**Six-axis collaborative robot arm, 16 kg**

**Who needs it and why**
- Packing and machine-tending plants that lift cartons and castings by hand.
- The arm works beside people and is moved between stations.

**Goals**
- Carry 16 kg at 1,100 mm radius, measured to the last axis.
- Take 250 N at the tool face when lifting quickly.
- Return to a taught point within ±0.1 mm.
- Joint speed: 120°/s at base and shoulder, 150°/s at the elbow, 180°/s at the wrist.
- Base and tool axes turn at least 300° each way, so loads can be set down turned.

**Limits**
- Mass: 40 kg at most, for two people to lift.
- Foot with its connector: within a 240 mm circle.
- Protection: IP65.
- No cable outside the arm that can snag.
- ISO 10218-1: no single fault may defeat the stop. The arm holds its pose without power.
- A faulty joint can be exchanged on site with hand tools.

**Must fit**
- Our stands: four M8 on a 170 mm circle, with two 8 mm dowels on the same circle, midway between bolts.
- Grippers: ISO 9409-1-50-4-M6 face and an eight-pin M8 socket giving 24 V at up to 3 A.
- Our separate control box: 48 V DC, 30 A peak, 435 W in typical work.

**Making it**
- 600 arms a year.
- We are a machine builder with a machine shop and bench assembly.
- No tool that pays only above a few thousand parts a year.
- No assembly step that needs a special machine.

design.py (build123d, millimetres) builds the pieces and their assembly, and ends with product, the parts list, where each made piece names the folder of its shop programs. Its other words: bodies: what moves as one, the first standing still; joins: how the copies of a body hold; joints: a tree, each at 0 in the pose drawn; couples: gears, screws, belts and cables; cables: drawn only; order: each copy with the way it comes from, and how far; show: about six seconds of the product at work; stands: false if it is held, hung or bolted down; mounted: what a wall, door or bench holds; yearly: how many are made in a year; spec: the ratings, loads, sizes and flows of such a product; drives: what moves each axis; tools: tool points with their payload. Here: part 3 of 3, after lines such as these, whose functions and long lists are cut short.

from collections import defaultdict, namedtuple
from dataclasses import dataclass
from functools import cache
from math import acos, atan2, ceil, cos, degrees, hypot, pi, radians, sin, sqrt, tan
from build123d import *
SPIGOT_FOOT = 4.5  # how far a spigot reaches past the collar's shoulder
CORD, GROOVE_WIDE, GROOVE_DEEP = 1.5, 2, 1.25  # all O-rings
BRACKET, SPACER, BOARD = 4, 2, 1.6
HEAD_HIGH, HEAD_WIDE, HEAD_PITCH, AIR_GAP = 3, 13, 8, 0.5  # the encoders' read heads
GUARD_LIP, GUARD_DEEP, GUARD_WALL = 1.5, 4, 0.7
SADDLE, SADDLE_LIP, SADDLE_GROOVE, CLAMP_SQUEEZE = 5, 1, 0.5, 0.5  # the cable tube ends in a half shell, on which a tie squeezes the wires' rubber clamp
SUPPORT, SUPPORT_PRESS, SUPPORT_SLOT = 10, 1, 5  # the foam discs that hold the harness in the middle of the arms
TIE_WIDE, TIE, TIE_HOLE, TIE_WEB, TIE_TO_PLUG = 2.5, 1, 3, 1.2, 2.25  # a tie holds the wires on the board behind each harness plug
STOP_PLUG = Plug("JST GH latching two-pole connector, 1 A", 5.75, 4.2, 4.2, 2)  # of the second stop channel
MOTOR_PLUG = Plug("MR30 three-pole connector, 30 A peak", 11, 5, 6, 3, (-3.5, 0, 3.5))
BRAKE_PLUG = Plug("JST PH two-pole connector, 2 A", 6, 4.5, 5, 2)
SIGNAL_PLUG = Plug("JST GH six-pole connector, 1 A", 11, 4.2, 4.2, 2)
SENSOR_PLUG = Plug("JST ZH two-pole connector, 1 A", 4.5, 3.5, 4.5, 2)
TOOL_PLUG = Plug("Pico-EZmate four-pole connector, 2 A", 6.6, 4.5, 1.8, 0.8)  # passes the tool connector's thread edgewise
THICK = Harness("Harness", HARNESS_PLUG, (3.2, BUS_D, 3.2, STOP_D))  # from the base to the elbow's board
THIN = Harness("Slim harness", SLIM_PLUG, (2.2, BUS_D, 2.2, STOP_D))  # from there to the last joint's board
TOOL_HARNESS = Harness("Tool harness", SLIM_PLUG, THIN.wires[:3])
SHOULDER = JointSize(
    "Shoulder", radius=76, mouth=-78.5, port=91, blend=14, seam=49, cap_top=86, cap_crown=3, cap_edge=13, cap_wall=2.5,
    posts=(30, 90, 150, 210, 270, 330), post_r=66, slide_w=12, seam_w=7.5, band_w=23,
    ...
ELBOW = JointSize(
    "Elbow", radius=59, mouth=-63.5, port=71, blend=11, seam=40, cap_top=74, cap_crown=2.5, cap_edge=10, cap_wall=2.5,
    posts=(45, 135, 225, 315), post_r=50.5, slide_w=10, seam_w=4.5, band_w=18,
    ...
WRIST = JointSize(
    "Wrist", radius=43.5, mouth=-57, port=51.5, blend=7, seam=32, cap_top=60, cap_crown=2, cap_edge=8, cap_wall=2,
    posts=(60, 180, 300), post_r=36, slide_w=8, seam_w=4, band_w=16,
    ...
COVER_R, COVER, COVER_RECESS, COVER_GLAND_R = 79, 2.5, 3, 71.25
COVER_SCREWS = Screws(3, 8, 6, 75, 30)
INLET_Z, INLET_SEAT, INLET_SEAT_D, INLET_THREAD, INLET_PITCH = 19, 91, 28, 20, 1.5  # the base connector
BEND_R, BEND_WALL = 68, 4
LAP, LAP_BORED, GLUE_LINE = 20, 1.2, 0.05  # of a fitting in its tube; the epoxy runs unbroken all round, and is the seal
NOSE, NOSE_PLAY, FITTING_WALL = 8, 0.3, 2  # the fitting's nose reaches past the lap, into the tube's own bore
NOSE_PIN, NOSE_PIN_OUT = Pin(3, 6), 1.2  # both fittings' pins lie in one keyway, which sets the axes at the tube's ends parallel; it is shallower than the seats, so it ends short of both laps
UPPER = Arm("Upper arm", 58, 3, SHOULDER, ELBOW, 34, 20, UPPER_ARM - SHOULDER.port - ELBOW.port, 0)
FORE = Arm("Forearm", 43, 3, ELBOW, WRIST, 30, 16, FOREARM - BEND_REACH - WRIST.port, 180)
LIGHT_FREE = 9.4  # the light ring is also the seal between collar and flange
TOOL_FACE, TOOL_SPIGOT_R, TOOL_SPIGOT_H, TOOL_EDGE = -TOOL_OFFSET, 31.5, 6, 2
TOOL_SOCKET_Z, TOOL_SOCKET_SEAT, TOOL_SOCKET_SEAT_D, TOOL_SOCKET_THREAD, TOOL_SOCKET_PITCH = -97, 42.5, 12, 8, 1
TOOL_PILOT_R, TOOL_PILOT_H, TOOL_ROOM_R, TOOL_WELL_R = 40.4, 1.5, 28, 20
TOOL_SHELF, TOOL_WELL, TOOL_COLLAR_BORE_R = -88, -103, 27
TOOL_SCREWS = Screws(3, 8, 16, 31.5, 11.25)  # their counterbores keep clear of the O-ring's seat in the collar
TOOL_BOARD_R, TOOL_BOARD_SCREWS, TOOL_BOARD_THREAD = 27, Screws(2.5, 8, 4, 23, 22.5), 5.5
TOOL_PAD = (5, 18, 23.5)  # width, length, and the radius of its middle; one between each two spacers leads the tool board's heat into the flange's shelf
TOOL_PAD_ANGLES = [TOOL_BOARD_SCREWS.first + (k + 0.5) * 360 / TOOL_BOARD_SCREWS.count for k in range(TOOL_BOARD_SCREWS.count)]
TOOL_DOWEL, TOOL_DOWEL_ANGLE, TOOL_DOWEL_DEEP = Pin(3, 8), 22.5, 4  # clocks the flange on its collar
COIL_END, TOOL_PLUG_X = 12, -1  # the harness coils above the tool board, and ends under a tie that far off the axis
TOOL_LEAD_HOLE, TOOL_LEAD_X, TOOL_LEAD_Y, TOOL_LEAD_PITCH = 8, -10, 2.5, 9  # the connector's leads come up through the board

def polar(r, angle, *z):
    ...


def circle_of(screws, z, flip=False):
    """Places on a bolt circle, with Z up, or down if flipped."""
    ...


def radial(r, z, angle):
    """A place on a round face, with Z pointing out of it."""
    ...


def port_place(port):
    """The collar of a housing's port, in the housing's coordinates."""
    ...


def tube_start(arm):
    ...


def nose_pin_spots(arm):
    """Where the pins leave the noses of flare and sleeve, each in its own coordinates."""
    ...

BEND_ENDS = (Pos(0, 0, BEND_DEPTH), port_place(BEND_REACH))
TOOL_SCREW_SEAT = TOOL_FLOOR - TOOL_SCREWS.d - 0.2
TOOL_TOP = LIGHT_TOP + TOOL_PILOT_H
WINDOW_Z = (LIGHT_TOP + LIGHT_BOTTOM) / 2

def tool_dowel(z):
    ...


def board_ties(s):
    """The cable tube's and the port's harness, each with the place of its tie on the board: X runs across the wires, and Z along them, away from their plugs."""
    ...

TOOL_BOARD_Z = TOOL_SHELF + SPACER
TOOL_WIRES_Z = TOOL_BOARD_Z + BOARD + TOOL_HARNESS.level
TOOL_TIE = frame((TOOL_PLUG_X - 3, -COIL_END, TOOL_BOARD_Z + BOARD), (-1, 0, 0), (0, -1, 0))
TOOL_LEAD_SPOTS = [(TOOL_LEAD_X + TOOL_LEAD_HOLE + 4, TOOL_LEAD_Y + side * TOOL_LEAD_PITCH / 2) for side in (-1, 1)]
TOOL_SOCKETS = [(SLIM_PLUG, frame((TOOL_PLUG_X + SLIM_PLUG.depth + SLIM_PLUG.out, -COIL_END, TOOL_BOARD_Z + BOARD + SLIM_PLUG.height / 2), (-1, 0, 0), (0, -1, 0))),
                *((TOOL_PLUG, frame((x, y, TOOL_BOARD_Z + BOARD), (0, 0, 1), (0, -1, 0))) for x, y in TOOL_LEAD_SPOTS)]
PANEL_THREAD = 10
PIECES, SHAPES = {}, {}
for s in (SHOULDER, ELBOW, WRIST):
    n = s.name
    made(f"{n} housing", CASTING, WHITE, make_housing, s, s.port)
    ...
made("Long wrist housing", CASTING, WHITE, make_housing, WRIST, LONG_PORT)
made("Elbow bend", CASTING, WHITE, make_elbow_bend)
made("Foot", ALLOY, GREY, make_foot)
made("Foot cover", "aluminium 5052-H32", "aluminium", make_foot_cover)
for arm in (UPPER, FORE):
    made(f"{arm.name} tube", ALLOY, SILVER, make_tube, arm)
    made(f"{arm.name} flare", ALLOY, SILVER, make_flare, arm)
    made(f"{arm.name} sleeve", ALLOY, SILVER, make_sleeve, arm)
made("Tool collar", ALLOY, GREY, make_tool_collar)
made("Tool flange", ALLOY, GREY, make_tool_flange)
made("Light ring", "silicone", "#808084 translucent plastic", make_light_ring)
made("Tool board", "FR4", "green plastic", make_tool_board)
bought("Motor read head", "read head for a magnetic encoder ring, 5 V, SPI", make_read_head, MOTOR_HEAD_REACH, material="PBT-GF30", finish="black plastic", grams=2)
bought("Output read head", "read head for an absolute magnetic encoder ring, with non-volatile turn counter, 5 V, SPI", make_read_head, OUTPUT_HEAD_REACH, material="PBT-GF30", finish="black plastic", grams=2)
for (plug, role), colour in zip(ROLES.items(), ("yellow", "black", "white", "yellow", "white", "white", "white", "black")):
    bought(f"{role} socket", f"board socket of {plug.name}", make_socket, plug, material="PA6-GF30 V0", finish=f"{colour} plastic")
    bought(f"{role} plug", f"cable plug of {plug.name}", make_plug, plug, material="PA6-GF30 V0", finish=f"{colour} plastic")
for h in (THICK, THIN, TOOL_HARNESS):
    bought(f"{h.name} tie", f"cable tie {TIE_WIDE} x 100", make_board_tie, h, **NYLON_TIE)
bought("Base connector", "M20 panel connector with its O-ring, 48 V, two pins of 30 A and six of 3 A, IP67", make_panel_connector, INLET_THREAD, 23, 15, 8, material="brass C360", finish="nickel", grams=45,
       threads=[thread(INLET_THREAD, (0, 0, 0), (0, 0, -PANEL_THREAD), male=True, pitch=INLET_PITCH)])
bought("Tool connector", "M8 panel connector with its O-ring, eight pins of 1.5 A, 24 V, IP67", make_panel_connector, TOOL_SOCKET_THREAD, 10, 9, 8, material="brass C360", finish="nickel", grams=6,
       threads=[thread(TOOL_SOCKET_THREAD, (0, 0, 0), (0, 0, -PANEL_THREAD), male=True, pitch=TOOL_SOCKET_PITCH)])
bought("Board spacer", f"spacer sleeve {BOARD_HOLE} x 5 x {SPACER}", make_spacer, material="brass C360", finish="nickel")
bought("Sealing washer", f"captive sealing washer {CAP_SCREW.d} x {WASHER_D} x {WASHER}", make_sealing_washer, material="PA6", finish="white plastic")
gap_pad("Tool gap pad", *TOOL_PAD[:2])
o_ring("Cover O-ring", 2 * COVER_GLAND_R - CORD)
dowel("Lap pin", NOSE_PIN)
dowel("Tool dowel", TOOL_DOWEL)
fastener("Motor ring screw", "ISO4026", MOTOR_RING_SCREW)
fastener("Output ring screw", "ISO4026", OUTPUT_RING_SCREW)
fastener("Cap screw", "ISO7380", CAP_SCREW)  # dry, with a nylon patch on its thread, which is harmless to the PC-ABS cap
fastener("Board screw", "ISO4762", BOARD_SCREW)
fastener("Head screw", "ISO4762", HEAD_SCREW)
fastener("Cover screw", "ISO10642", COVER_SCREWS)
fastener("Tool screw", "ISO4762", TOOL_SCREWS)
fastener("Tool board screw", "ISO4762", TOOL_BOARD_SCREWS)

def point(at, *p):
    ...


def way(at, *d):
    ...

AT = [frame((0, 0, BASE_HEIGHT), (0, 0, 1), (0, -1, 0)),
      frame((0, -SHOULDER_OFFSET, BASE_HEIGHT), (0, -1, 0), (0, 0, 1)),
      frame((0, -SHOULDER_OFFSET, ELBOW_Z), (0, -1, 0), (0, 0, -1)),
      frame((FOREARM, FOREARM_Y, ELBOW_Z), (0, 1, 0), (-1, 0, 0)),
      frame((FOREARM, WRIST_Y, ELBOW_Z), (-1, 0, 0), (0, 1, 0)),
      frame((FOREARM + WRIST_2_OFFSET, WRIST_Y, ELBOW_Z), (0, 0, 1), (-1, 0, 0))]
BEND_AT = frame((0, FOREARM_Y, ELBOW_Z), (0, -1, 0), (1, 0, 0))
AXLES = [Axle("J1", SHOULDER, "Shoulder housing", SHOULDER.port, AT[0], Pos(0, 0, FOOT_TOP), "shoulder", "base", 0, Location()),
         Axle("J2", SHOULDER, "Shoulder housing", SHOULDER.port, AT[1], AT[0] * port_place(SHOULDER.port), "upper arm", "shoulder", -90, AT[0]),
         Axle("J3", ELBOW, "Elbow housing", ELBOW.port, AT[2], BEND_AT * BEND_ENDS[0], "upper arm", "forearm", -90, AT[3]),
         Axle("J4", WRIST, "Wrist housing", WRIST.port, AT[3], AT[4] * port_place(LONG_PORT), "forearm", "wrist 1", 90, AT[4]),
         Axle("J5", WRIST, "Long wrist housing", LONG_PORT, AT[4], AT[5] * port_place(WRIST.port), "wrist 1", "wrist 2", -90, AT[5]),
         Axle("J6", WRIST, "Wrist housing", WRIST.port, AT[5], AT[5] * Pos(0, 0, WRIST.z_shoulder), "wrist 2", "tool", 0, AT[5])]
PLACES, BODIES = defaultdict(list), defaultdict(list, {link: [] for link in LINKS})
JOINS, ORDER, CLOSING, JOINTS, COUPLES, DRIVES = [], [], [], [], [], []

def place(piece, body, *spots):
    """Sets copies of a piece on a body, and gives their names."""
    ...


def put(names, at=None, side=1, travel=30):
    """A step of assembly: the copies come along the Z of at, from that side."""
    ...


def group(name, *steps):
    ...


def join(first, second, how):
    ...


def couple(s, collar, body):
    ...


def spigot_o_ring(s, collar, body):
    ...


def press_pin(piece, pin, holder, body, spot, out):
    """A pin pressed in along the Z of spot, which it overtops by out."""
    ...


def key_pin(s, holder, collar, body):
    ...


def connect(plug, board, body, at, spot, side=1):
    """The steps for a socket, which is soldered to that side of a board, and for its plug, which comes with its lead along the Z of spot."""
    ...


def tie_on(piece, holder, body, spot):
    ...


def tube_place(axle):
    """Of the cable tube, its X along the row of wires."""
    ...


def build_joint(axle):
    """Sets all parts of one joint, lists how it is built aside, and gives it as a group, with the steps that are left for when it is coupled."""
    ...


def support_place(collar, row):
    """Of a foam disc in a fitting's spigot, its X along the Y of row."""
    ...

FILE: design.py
def build_arm(arm, body, start, end, rows):
    """A tube with its two fittings, between the collars start and end."""
    flare, sleeve = place(f"{arm.name} flare", body, start), place(f"{arm.name} sleeve", body, end)
    tube = place(f"{arm.name} tube", body, start * Pos(0, 0, tube_start(arm)))
    join(flare, tube, "glue")
    join(sleeve, tube, "glue")
    # The bands are whole: they wait on the tube, and are pulled over the couplings' screws
    CLOSING.extend({"put": place(f"{s.name} band", body, collar), "in_place": "opened"} for s, collar in ((arm.wide, start), (arm.narrow, end)))
    steps = []
    for part, fitting, s, collar, spot, row in zip(("flare", "sleeve"), (flare, sleeve), (arm.wide, arm.narrow), (start, end), nose_pin_spots(arm), rows):
        support = place(f"{s.name} harness support", body, support_place(collar, row))
        join(support, fitting, "press")
        pinned = group(f"{arm.name} {part} with pins", put(fitting), press_pin("Lap pin", NOSE_PIN, fitting, body, collar * spot, NOSE_PIN_OUT), key_pin(s, fitting, collar, body))
        steps += [put(pinned, collar, -1, LAP + NOSE + 5), spigot_o_ring(s, collar, body), put(support, collar, -1, SUPPORT + SPIGOT_FOOT + 2)]
    return group(arm.name, put(tube), *steps)


TOOL_CONNECTOR_AT = AT[5] * radial(TOOL_SOCKET_SEAT, TOOL_SOCKET_Z, 180)
BASE_CONNECTOR_AT = radial(INLET_SEAT, INLET_Z, 180)


def build_tool():
    at = AT[5]
    board, sockets, plugs = place("Tool board", "tool", at * Pos(0, 0, TOOL_BOARD_Z)), [], []
    for kind, spot in TOOL_SOCKETS:
        socket, plug = connect(kind, board, "tool", at, spot)
        sockets.append(socket)
        plugs.append(plug)
    fitted = group("tool board", put(board), *sockets)
    on = lambda piece, screws, height: place(piece, "tool", *[at * p for p in circle_of(screws, height)])
    flange, light = place("Tool flange", "tool", at), place("Light ring", "tool", at * Pos(0, 0, WINDOW_Z - LIGHT_FREE / 2))
    pads = place("Tool gap pad", "tool", *[at * Rot(0, 0, a) * Pos(TOOL_PAD[2], 0, TOOL_SHELF) * Rot(0, 0, 90) for a in TOOL_PAD_ANGLES])
    for pad in pads:
        join([pad], flange, "glue")
    return group("tool", put(flange), put(place("Tool connector", "tool", TOOL_CONNECTOR_AT), TOOL_CONNECTOR_AT, 1, 15),
                 press_pin("Tool dowel", TOOL_DOWEL, flange, "tool", at * Pos(*tool_dowel(TOOL_TOP)), TOOL_DOWEL.length - TOOL_DOWEL_DEEP),
                 put(pads, at, 1, 20), put(on("Board spacer", TOOL_BOARD_SCREWS, TOOL_SHELF), at, 1, 20), put(fitted, at, 1, 25),
                 put(on("Tool board screw", TOOL_BOARD_SCREWS, TOOL_BOARD_Z + BOARD), at, 1, 25), *plugs, tie_on("Tool harness tie", board, "tool", at * TOOL_TIE), put(light, at, 1, 15),
                 put(place("Tool collar", "tool", at), at, 1, 10), put(on("Tool screw", TOOL_SCREWS, TOOL_SCREW_SEAT), at, 1, 30))


def build_foot(joint, wiring):
    """With the first joint, whose harness is clamped from below before the cover goes on."""
    at, collar = Location(), AXLES[0].collar
    return group("foot", put(place("Foot", "base", at)), put(place("Base connector", "base", BASE_CONNECTOR_AT), BASE_CONNECTOR_AT, 1, 15),
                 put(joint, collar, 1, 40), *couple(SHOULDER, collar, "base"), *wiring,
                 put(place("Cover O-ring", "base", Pos(0, 0, COVER_RECESS + GROOVE_DEEP - CORD / 2)), at, -1, 10),
                 put(place("Foot cover", "base", Pos(0, 0, COVER_RECESS - COVER)), at, -1, 10),
                 put(place("Cover screw", "base", *circle_of(COVER_SCREWS, COVER_RECESS - COVER, flip=True)), at, -1, 12))


def build_robot():
    """The units are built aside, and then coupled from the foot outward."""
    joints, wiring = zip(*[build_joint(axle) for axle in AXLES])
    foot = build_foot(joints[0], wiring[0])
    ports = [axle.at * port_place(axle.port) for axle in AXLES]
    bend_out = BEND_AT * BEND_ENDS[1]
    upper, fore, tool = build_arm(UPPER, "upper arm", ports[1], ports[2], AT[1:3]), build_arm(FORE, "forearm", bend_out, ports[3], (AT[3], AT[3])), build_tool()
    ORDER.append(put(foot))
    for unit, s, collar, side, body in ((joints[1], SHOULDER, ports[0], 1, "shoulder"), (upper, SHOULDER, ports[1], 1, "upper arm"),
                                        (joints[2], ELBOW, ports[2], -1, "upper arm"), (place("Elbow bend", "forearm", BEND_AT), ELBOW, AXLES[2].collar, -1, "forearm"),
                                        (fore, ELBOW, bend_out, 1, "forearm"), (joints[3], WRIST, ports[3], -1, "forearm"), (joints[4], WRIST, ports[4], -1, "wrist 1"),
                                        (joints[5], WRIST, ports[5], -1, "wrist 2"), (tool, WRIST, AXLES[5].collar, -1, "tool")):
        ORDER.extend([put(unit, collar, side, 40), *couple(s, collar, body)])
    ORDER.extend(CLOSING)


build_robot()


# ---------------------------------------------------------------- cables
# Rails, all of 48 V from the control box, through the base connector and from board to board, with one black return
#   motor rail, 30 A peak (435 W typical), red: behind the box's fuse, braking resistor and two contactors; it feeds the bridges and nothing else.
#     2.5 mm2 as far as the elbow; there an 8 A time-lag fuse guards the wrists' 1 mm2 (11 A peak); the controller shares these currents among the joints
#   safe rail, the first stop channel, fused at 2 A, in the white sleeve: behind the box's first safety relay; it alone feeds the brakes and the gate drivers' 12 V converters
#   stop loop, the second stop channel, 13 mA, a yellow two-core lead with plugs of its own, which the black return keeps off the white sleeve: both its poles lie behind the
#     box's second safety relay; on each drive board it holds a transistor switch shut, through which the safe rail reaches brake and converter
#   control rail, fused at 3 A, in the white sleeve: always on; it feeds each drive board's 5 V and 3.3 V (0.3 A, controller and read heads),
#     and the tool board's 24 V 3 A, which leaves through an electronic fuse of 3.7 A and by two pairs of pins; its 12 V setting is left out
#   bus: RS485 on a twisted pair in the white sleeve, with its end resistors in the control box and on the tool board, and a TVS array at every harness socket
#   earth: the arm cable's shield, through the base connector's shell to the foot
# Loads
#   motors J1, J2 (25 A peak), J3 (15 A), J4 to J6 (7 A): six-transistor bridge of the joint's board -> motor plug -> three cores
#   winding thermistors: analogue input of the joint's controller -> thermistor plug -> twin lead; a second one lies beside the bridge
#   brakes, 48 V 6 W: safe rail -> stop loop's switch -> brake plug -> two-core lead -> low-side switch with a 12 V gate driver
#   motor and output encoders: serial inputs of the joint's controller -> encoder plugs -> flat leads
#   tool connector: tool board -> two tool lead plugs -> flat leads, with two outputs and two inputs for the configurable and analogue lines
#   stop button: on the pendant; it opens the contactors and both safety relays. Either channel alone makes the gates go dead and the brakes' springs close,
#     whatever a joint's controller or any one transistor does, and though the other is shorted to a live rail; the encoders and the gripper stay on.
#     At each start and reset the box opens one channel at a time, and closes the contactors only if all six controllers report their 12 V gone
#   release key: on the control box; held down, it closes the safety relays alone, and the pendant frees one brake at a time without drive power

CABLES = []

BRAKE_LEAD_D, FLAT_LEAD_D = 1.6, 1
COLOURS = ["red", "white", "black", "yellow"]
STOP_WIRE = COLOURS.index("yellow")


def stop(body, at, p, d):
    return [body, point(at, *p), way(at, *d)]


def back(stops):
    return [[body, p, [-v for v in d]] for body, p, d in stops[::-1]]


def board_run(axle, h, tie, k):
    """Wire k, from its plug to the tie."""
    to_stop_plug = [(h.stop_x, STOP_PLUG.height / 2, h.back + STOP_PLUG.depth + STOP_PLUG.out)] if k == STOP_WIRE else []
    return [stop(axle.inner, axle.at * tie, p, (0, 0, 1)) for p in (*to_stop_plug, (h.lanes[k], h.level, -TIE_TO_PLUG))]


def port_run(axle, k):
    """From the board, down behind the motor, and out along the port's axis."""
    s, (h, tie) = axle.size, board_ties(axle.size)[1]
    y, z, bend = h.lanes[k], s.z_board + BOARD + h.level, h.bend_r
    return board_run(axle, h, tie, k) + [stop(axle.inner, axle.at, p, d) for p, d in (((s.drop_r - bend, y, z), (1, 0, 0)), ((s.drop_r, y, z - bend), (0, 0, -1)),
                                                                                      ((s.drop_r, y, bend), (0, 0, -1)), ((s.drop_r + bend, y, 0), (1, 0, 0)))]


def twisted(body, at, lane, start, end, steps=4):
    """Along the Z of at, between two levels, each with the angle at which the row of wires lies there."""
    (z0, a0), (z1, a1) = start, end
    return [stop(body, at, polar(lane, a0 + (a1 - a0) * k / steps, z0 + (z1 - z0) * k / steps), (0, 0, 1 if z1 > z0 else -1)) for k in range(steps)]


def tube_run(axle, k):
    """From the board through the cable tube and the clamp at its end. The wires twist between the board's tie and that clamp, and nowhere else."""
    s, (h, tie), at = axle.size, board_ties(axle.size)[0], tube_place(axle)
    lane, mouth = h.lanes[k], s.z_saddle + SADDLE + GUARD_DEEP
    x, y, _ = way(at.inverse() * axle.at * tie, 1, 0, 0)
    return [*board_run(axle, h, tie, k), stop(axle.inner, axle.at * tie, (lane, h.level, s.tube_tie_r - h.bend_r), (0, 0, 1)),
            *twisted(axle.inner, at, lane, (s.z_board + BOARD + h.level - h.bend_r, degrees(atan2(y, x))), (mouth, 0)),
            *(stop(axle.outer, at, (lane, 0, z), (0, 0, -1)) for z in (mouth, s.z_saddle))]


def tool_run(y):
    """Under the last clamp the wires turn outward and coil down round the axis: the slack for plugging and tying them while the coupling is open."""
    bend = TOOL_HARNESS.bend_r
    r, high, low, first, last = bend * (1 + hypot(1, 1)), WRIST.z_saddle - bend, TOOL_WIRES_Z + 5.5, 45, 540
    coil = [(polar(r - y, a, high + (low - high) * (a - first) / (last - first)), polar(1, a + 90, 0)) for a in range(first, last + 1, first)]
    stops = [((bend, y, high), (1, 0, 0)), ((2 * bend - y, bend, high), (0, 1, 0)), *coil,
             ((COIL_END - r, y - COIL_END, TOOL_WIRES_Z), (1, 0, 0)), ((TOOL_PLUG_X, y - COIL_END, TOOL_WIRES_Z), (1, 0, 0))]
    return [stop("tool", AT[5], p, d) for p, d in stops]


def lay_wire(k, colour):
    j1, j2, j3, j4, j5, j6 = AXLES
    y, rise = THICK.lanes[k], 25
    foot = [["base", [PANEL_THREAD - INLET_SEAT, y, INLET_Z], [1, 0, 0]], ["base", [-rise, y, INLET_Z], [1, 0, 0]], ["base", [0, y, INLET_Z + rise], [0, 0, 1]]]
    flare, far = support_place(j2.at * port_place(j2.port), j2.at), UPPER.length - SUPPORT
    upper = [*twisted("upper arm", flare, y, (SUPPORT, 0), (far, 180)), stop("upper arm", flare, (-y, 0, far), (0, 0, 1))]
    bend = [stop("forearm", BEND_AT * Pos(0, THIN.lanes[k], 0), p, d) for p, d in (((0, 0, BEND_R - 10), (0, 0, -1)), ((BEND_R - 10, 0, 0), (1, 0, 0)))]
    runs = [(THICK, foot + back(tube_run(j1, k))), (THICK, port_run(j1, k) + back(tube_run(j2, k))), (THICK, port_run(j2, k) + upper + back(port_run(j3, k))),
            (THIN, tube_run(j3, k) + bend + back(port_run(j4, k))), (THIN, tube_run(j4, k) + back(port_run(j5, k))), (THIN, tube_run(j5, k) + back(port_run(j6, k)))]
    if k != STOP_WIRE:
        runs.append((TOOL_HARNESS, tube_run(j6, k) + tool_run(TOOL_HARNESS.lanes[k])))
    CABLES.extend({"d": h.wires[k], "finish": f"{colour} rubber", "through": stops} for h, stops in runs)


def cranked(s, d, start, end):
    """From the winding through the bush, across, and up to a plug: the crank gives the slack for pushing it in."""
    up, bend, level = (0, 0, 1), 3 * d + 0.3, (s.z_brake + 1 + end[2]) / 2
    start, over = Vector(*start, level), Vector(*end[:2], level)
    along = (over - start).normalized()
    return [((start.X, start.Y, s.z_winding), up), (start - Vector(0, 0, bend), up), (start + along * bend, along), (over - along * bend, along), (over + Vector(0, 0, bend), up), (end, up)]


def lay_leads(axle):
    s, up, down, out = axle.size, (0, 0, 1), (0, 0, -1), (1, 0, 0)
    end = lambda plug: (s.plug_r, 0, s.z_board - plug.depth - plug.out)
    low, waist = s.z_bracket - HEAD_HIGH, s.z_brake + s.brake_h / 2
    flat = [((s.head_r, 0, low), down), ((s.head_r + 4, 0, low - 4), out), ((s.plug_r - 4, 0, low - 4), out), ((s.plug_r, 0, low), up), (end(SIGNAL_PLUG), up)]
    brake = [((s.brake_d / 2, 0, waist), out), ((s.plug_r - 6, 0, waist), out), ((s.plug_r, 0, waist + 6), up), (end(BRAKE_PLUG), up)]
    in_bush = lambda r, a, socket: point(Rot(0, 0, s.exit_angle - socket) * Pos(s.lead_r, 0), *polar(r, a, 0))[:2]
    leads = [(BRAKE_LEAD_D, "blue", s.brake_angle, brake), (FLAT_LEAD_D, "grey", s.head_angle, flat), (FLAT_LEAD_D, "grey", -s.head_angle, flat),
             (FLAT_LEAD_D, "white", s.sensor_angle, cranked(s, FLAT_LEAD_D, in_bush(s.lead_d / 2 - FLAT_LEAD_D / 2, 180, s.sensor_angle), end(SENSOR_PLUG)))]
    for k, pin in enumerate(MOTOR_PLUG.pins):
        leads.append((s.core_d, "orange", s.lead_angle, cranked(s, s.core_d, in_bush(0.6 * s.core_d, 120 * (k - 1), s.lead_angle), (s.plug_r, pin, end(MOTOR_PLUG)[2]))))
    for d, colour, angle, stops in leads:
        CABLES.append({"d": d, "finish": f"{colour} rubber", "through": [stop(axle.inner, axle.at * Rot(0, 0, angle), p, v) for p, v in stops]})


def lay_tool_lead(x, y):
    """From the connector along the well, up through the board, and over to its plug."""
    side, top, bend = (y - TOOL_LEAD_Y) / TOOL_LEAD_PITCH * 3, TOOL_BOARD_Z + BOARD, 4
    stops = [((PANEL_THREAD - TOOL_SOCKET_SEAT, side, TOOL_SOCKET_Z), (1, 0, 0)), ((-TOOL_WELL_R, side, TOOL_SOCKET_Z), (1, 0, 0)),
             ((TOOL_LEAD_X - 2, TOOL_LEAD_Y + side, TOOL_SOCKET_Z + 2 * bend), (0, 0, 1)), ((TOOL_LEAD_X - 2, TOOL_LEAD_Y + side, top - 1), (0, 0, 1)),
             ((TOOL_LEAD_X - 2 + bend, TOOL_LEAD_Y + side, top - 1 + bend), (1, 0, 0)), ((x - TOOL_PLUG.height / 2, y, top + TOOL_PLUG.depth + TOOL_PLUG.out / 2), (1, 0, 0))]
    CABLES.append({"d": FLAT_LEAD_D, "finish": "grey rubber", "through": [stop("tool", AT[5], p, d) for p, d in stops]})


for k, colour in enumerate(COLOURS):
    lay_wire(k, colour)
for axle in AXLES:
    lay_leads(axle)
for x, y in TOOL_LEAD_SPOTS:
    lay_tool_lead(x, y)


def copies(piece):
    maker, sizes = SHAPES[piece]
    return [spot * maker(*sizes) for spot in PLACES[piece]]


if __name__ == "__main__":
    assembly = Compound(children=[
        *copies("Shoulder housing"),  # Shoulder housing
        *copies("Shoulder cap"),  # Shoulder cap
        *copies("Shoulder cap gasket"),  # Shoulder cap gasket
        *copies("Shoulder slide ring"),  # Shoulder slide ring
        *copies("Shoulder seam ring"),  # Shoulder seam ring
        *copies("Shoulder band"),  # Shoulder band
        *copies("Shoulder harness support"),  # Shoulder harness support
        *copies("Shoulder output flange"),  # Shoulder output flange
        *copies("Shoulder cable tube"),  # Shoulder cable tube
        *copies("Shoulder motor carrier"),  # Shoulder motor carrier
        *copies("Shoulder motor shaft"),  # Shoulder motor shaft
        *copies("Shoulder end shield"),  # Shoulder end shield
        *copies("Shoulder encoder bracket"),  # Shoulder encoder bracket
        *copies("Shoulder drive board"),  # Shoulder drive board
        *copies("Shoulder flexspline"),  # Shoulder flexspline
        *copies("Shoulder roller outer ring"),  # Shoulder roller outer ring
        *copies("Shoulder roller inner ring"),  # Shoulder roller inner ring
        *copies("Shoulder circular spline"),  # Shoulder circular spline
        *copies("Shoulder wave generator"),  # Shoulder wave generator
        *copies("Shoulder stator"),  # Shoulder stator
        *copies("Shoulder rotor"),  # Shoulder rotor
        *copies("Shoulder brake"),  # Shoulder brake
        *copies("Shoulder brake disc"),  # Shoulder brake disc
        *copies("Shoulder motor encoder ring"),  # Shoulder motor encoder ring
        *copies("Shoulder output encoder ring"),  # Shoulder output encoder ring
        *copies("Bearing 6808 inner ring"),  # Bearing 6808 inner ring
        *copies("Bearing 6808 outer ring"),  # Bearing 6808 outer ring
        *copies("Bearing 6705 inner ring"),  # Bearing 6705 inner ring
        *copies("Bearing 6705 outer ring"),  # Bearing 6705 outer ring
        *copies("Shoulder wave spring"),  # Shoulder wave spring
        *copies("Shoulder shaft snap ring"),  # Shoulder shaft snap ring
        *copies("Shoulder bore snap ring"),  # Shoulder bore snap ring
        *copies("Shoulder output seal"),  # Shoulder output seal
        *copies("Shoulder shaft seal"),  # Shoulder shaft seal
        *copies("Shoulder tube seal"),  # Shoulder tube seal
        *copies("Shoulder wear sleeve"),  # Shoulder wear sleeve
        *copies("Shoulder gap pad"),  # Shoulder gap pad
        *copies("Shoulder stay"),  # Shoulder stay
        *copies("Shoulder wire guard"),  # Shoulder wire guard
        *copies("Shoulder lead bush"),  # Shoulder lead bush
        *copies("Shoulder wire clamp"),  # Shoulder wire clamp
        *copies("Shoulder clamp tie"),  # Shoulder clamp tie
        *copies("Shoulder spigot O-ring"),  # Shoulder spigot O-ring
        *copies("Shoulder spline O-ring"),  # Shoulder spline O-ring
        *copies("Shoulder gear O-ring"),  # Shoulder gear O-ring
        *copies("Shoulder key pin"),  # Shoulder key pin
        *copies("Shoulder coupling screw"),  # Shoulder coupling screw
        *copies("Shoulder stay screw"),  # Shoulder stay screw
        *copies("Shoulder gear screw"),  # Shoulder gear screw
        *copies("Shoulder output screw"),  # Shoulder output screw
        *copies("Shoulder wave screw"),  # Shoulder wave screw
        *copies("Shoulder tie screw"),  # Shoulder tie screw
        *copies("Shoulder brake screw"),  # Shoulder brake screw
        *copies("Elbow housing"),  # Elbow housing
        *copies("Elbow cap"),  # Elbow cap
        *copies("Elbow cap gasket"),  # Elbow cap gasket
        *copies("Elbow slide ring"),  # Elbow slide ring
        *copies("Elbow seam ring"),  # Elbow seam ring
        *copies("Elbow band"),  # Elbow band
        *copies("Elbow harness support"),  # Elbow harness support
        *copies("Elbow output flange"),  # Elbow output flange
        *copies("Elbow cable tube"),  # Elbow cable tube
        *copies("Elbow motor carrier"),  # Elbow motor carrier
        *copies("Elbow motor shaft"),  # Elbow motor shaft
        *copies("Elbow end shield"),  # Elbow end shield
        *copies("Elbow encoder bracket"),  # Elbow encoder bracket
        *copies("Elbow drive board"),  # Elbow drive board
        *copies("Elbow flexspline"),  # Elbow flexspline
        *copies("Elbow roller outer ring"),  # Elbow roller outer ring
        *copies("Elbow roller inner ring"),  # Elbow roller inner ring
        *copies("Elbow circular spline"),  # Elbow circular spline
        *copies("Elbow wave generator"),  # Elbow wave generator
        *copies("Elbow stator"),  # Elbow stator
        *copies("Elbow rotor"),  # Elbow rotor
        *copies("Elbow brake"),  # Elbow brake
        *copies("Elbow brake disc"),  # Elbow brake disc
        *copies("Elbow motor encoder ring"),  # Elbow motor encoder ring
        *copies("Elbow output encoder ring"),  # Elbow output encoder ring
        *copies("Bearing 6807 inner ring"),  # Bearing 6807 inner ring
        *copies("Bearing 6807 outer ring"),  # Bearing 6807 outer ring
        *copies("Bearing 6704 inner ring"),  # Bearing 6704 inner ring
        *copies("Bearing 6704 outer ring"),  # Bearing 6704 outer ring
        *copies("Elbow wave spring"),  # Elbow wave spring
        *copies("Elbow shaft snap ring"),  # Elbow shaft snap ring
        *copies("Elbow bore snap ring"),  # Elbow bore snap ring
        *copies("Elbow output seal"),  # Elbow output seal
        *copies("Elbow shaft seal"),  # Elbow shaft seal
        *copies("Elbow tube seal"),  # Elbow tube seal
        *copies("Elbow wear sleeve"),  # Elbow wear sleeve
        *copies("Elbow gap pad"),  # Elbow gap pad
        *copies("Elbow stay"),  # Elbow stay
        *copies("Elbow wire guard"),  # Elbow wire guard
        *copies("Elbow lead bush"),  # Elbow lead bush
        *copies("Elbow wire clamp"),  # Elbow wire clamp
        *copies("Elbow clamp tie"),  # Elbow clamp tie
        *copies("Elbow spigot O-ring"),  # Elbow spigot O-ring
        *copies("Elbow spline O-ring"),  # Elbow spline O-ring
        *copies("Elbow gear O-ring"),  # Elbow gear O-ring
        *copies("Elbow key pin"),  # Elbow key pin
        *copies("Elbow coupling screw"),  # Elbow coupling screw
        *copies("Elbow stay screw"),  # Elbow stay screw
        *copies("Elbow gear screw"),  # Elbow gear screw
        *copies("Elbow output screw"),  # Elbow output screw
        *copies("Elbow wave screw"),  # Elbow wave screw
        *copies("Elbow tie screw"),  # Elbow tie screw
        *copies("Elbow brake screw"),  # Elbow brake screw
        *copies("Wrist housing"),  # Wrist housing
        *copies("Wrist cap"),  # Wrist cap
        *copies("Wrist cap gasket"),  # Wrist cap gasket
        *copies("Wrist slide ring"),  # Wrist slide ring
        *copies("Wrist seam ring"),  # Wrist seam ring
        *copies("Wrist band"),  # Wrist band
        *copies("Wrist harness support"),  # Wrist harness support
        *copies("Wrist output flange"),  # Wrist output flange
        *copies("Wrist cable tube"),  # Wrist cable tube
        *copies("Wrist motor carrier"),  # Wrist motor carrier
        *copies("Wrist motor shaft"),  # Wrist motor shaft
        *copies("Wrist end shield"),  # Wrist end shield
        *copies("Wrist encoder bracket"),  # Wrist encoder bracket
        *copies("Wrist drive board"),  # Wrist drive board
        *copies("Wrist flexspline"),  # Wrist flexspline
        *copies("Wrist roller outer ring"),  # Wrist roller outer ring
        *copies("Wrist roller inner ring"),  # Wrist roller inner ring
        *copies("Wrist circular spline"),  # Wrist circular spline
        *copies("Wrist wave generator"),  # Wrist wave generator
        *copies("Wrist stator"),  # Wrist stator
        *copies("Wrist rotor"),  # Wrist rotor
        *copies("Wrist brake"),  # Wrist brake
        *copies("Wrist brake disc"),  # Wrist brake disc
        *copies("Wrist motor encoder ring"),  # Wrist motor encoder ring
        *copies("Wrist output encoder ring"),  # Wrist output encoder ring
        *copies("Bearing 6702 inner ring"),  # Bearing 6702 inner ring
        *copies("Bearing 6702 outer ring"),  # Bearing 6702 outer ring
        *copies("Wrist wave spring"),  # Wrist wave spring
        *copies("Wrist shaft snap ring"),  # Wrist shaft snap ring
        *copies("Wrist bore snap ring"),  # Wrist bore snap ring
        *copies("Wrist output seal"),  # Wrist output seal
        *copies("Wrist shaft seal"),  # Wrist shaft seal
        *copies("Wrist tube seal"),  # Wrist tube seal
        *copies("Wrist wear sleeve"),  # Wrist wear sleeve
        *copies("Wrist gap pad"),  # Wrist gap pad
        *copies("Wrist stay"),  # Wrist stay
        *copies("Wrist wire guard"),  # Wrist wire guard
        *copies("Wrist lead bush"),  # Wrist lead bush
        *copies("Wrist wire clamp"),  # Wrist wire clamp
        *copies("Wrist clamp tie"),  # Wrist clamp tie
        *copies("Wrist spigot O-ring"),  # Wrist spigot O-ring
        *copies("Wrist spline O-ring"),  # Wrist spline O-ring
        *copies("Wrist gear O-ring"),  # Wrist gear O-ring
        *copies("Wrist key pin"),  # Wrist key pin
        *copies("Wrist coupling screw"),  # Wrist coupling screw
        *copies("Wrist stay screw"),  # Wrist stay screw
        *copies("Wrist gear screw"),  # Wrist gear screw
        *copies("Wrist output screw"),  # Wrist output screw
        *copies("Wrist wave screw"),  # Wrist wave screw
        *copies("Wrist tie screw"),  # Wrist tie screw
        *copies("Wrist brake screw"),  # Wrist brake screw
        *copies("Long wrist housing"),  # Long wrist housing
        *copies("Elbow bend"),  # Elbow bend
        *copies("Foot"),  # Foot
        *copies("Foot cover"),  # Foot cover
        *copies("Upper arm tube"),  # Upper arm tube
        *copies("Upper arm flare"),  # Upper arm flare
        *copies("Upper arm sleeve"),  # Upper arm sleeve
        *copies("Forearm tube"),  # Forearm tube
        *copies("Forearm flare"),  # Forearm flare
        *copies("Forearm sleeve"),  # Forearm sleeve
        *copies("Tool collar"),  # Tool collar
        *copies("Tool flange"),  # Tool flange
        *copies("Light ring"),  # Light ring
        *copies("Tool board"),  # Tool board
        *copies("Motor read head"),  # Motor read head
        *copies("Output read head"),  # Output read head
        *copies("Harness socket"),  # Harness socket
        *copies("Harness plug"),  # Harness plug
        *copies("Slim harness socket"),  # Slim harness socket
        *copies("Slim harness plug"),  # Slim harness plug
        *copies("Stop socket"),  # Stop socket
        *copies("Stop plug"),  # Stop plug
        *copies("Motor socket"),  # Motor socket
        *copies("Motor plug"),  # Motor plug
        *copies("Brake socket"),  # Brake socket
        *copies("Brake plug"),  # Brake plug
        *copies("Encoder socket"),  # Encoder socket
        *copies("Encoder plug"),  # Encoder plug
        *copies("Thermistor socket"),  # Thermistor socket
        *copies("Thermistor plug"),  # Thermistor plug
        *copies("Tool lead socket"),  # Tool lead socket
        *copies("Tool lead plug"),  # Tool lead plug
        *copies("Harness tie"),  # Harness tie
        *copies("Slim harness tie"),  # Slim harness tie
        *copies("Tool harness tie"),  # Tool harness tie
        *copies("Base connector"),  # Base connector
        *copies("Tool connector"),  # Tool connector
        *copies("Board spacer"),  # Board spacer
        *copies("Sealing washer"),  # Sealing washer
        *copies("Tool gap pad"),  # Tool gap pad
        *copies("Cover O-ring"),  # Cover O-ring
        *copies("Lap pin"),  # Lap pin
        *copies("Tool dowel"),  # Tool dowel
        *copies("Motor ring screw"),  # Motor ring screw
        *copies("Output ring screw"),  # Output ring screw
        *copies("Cap screw"),  # Cap screw
        *copies("Board screw"),  # Board screw
        *copies("Head screw"),  # Head screw
        *copies("Cover screw"),  # Cover screw
        *copies("Tool screw"),  # Tool screw
        *copies("Tool board screw"),  # Tool board screw
        *copies("Pillar 53"),  # Pillar 53
        *copies("Pillar 47"),  # Pillar 47
        *copies("Pillar 41"),  # Pillar 41
        *copies("Pillar 40"),  # Pillar 40
        *copies("Pillar 33"),  # Pillar 33
        *copies("Pillar 36"),  # Pillar 36
        *copies("Pillar 30"),  # Pillar 30
    ])

product = {
    "name": "Six-axis collaborative robot arm, 16 kg",
    "yearly": 600,
    "pieces": PIECES,
    "bodies": dict(BODIES),
    "joins": JOINS,
    "joints": JOINTS,
    "couples": COUPLES,
    "drives": DRIVES,
    "tools": [{"on": "Tool flange-1", "at": point(AT[5], 0, 0, TOOL_FACE), "payload_kg": 16}],
    "cables": CABLES,
    "order": ORDER,
    "show": [{"move": {"J1": -40, "J2": -25, "J3": -15, "J4": -40, "J6": -40}, "seconds": 1},
             {"move": {"J1": -10, "J2": 5, "J3": 15, "J4": 20, "J5": 35, "J6": 0}, "seconds": 1},
             {"move": {"J1": 100, "J2": -10, "J3": 10, "J4": 0, "J5": 0, "J6": 180}, "seconds": 1.2},
             {"move": {"J1": 120, "J2": -35, "J3": -5, "J4": -40, "J6": 330}, "seconds": 1},
             {"move": {"J1": 0, "J2": 0, "J3": 0, "J4": 0, "J5": 0, "J6": 0}, "seconds": 2}],
    "stands": False,
    "mounted": ["Foot-1"],
    "spec": {"grams": 33000, "volts": 48, "watts": 435, "ip": 65, "mates": [["Tool flange-1", "PCD 50"], ["Foot-1", "PCD 170"]],
             "loads": [{"on": "Tool flange-1", "newtons": 250, "way": [0, 0, -1], "at": point(AT[5], 0, 0, TOOL_FACE)}]},  # the payload, speeding up
}
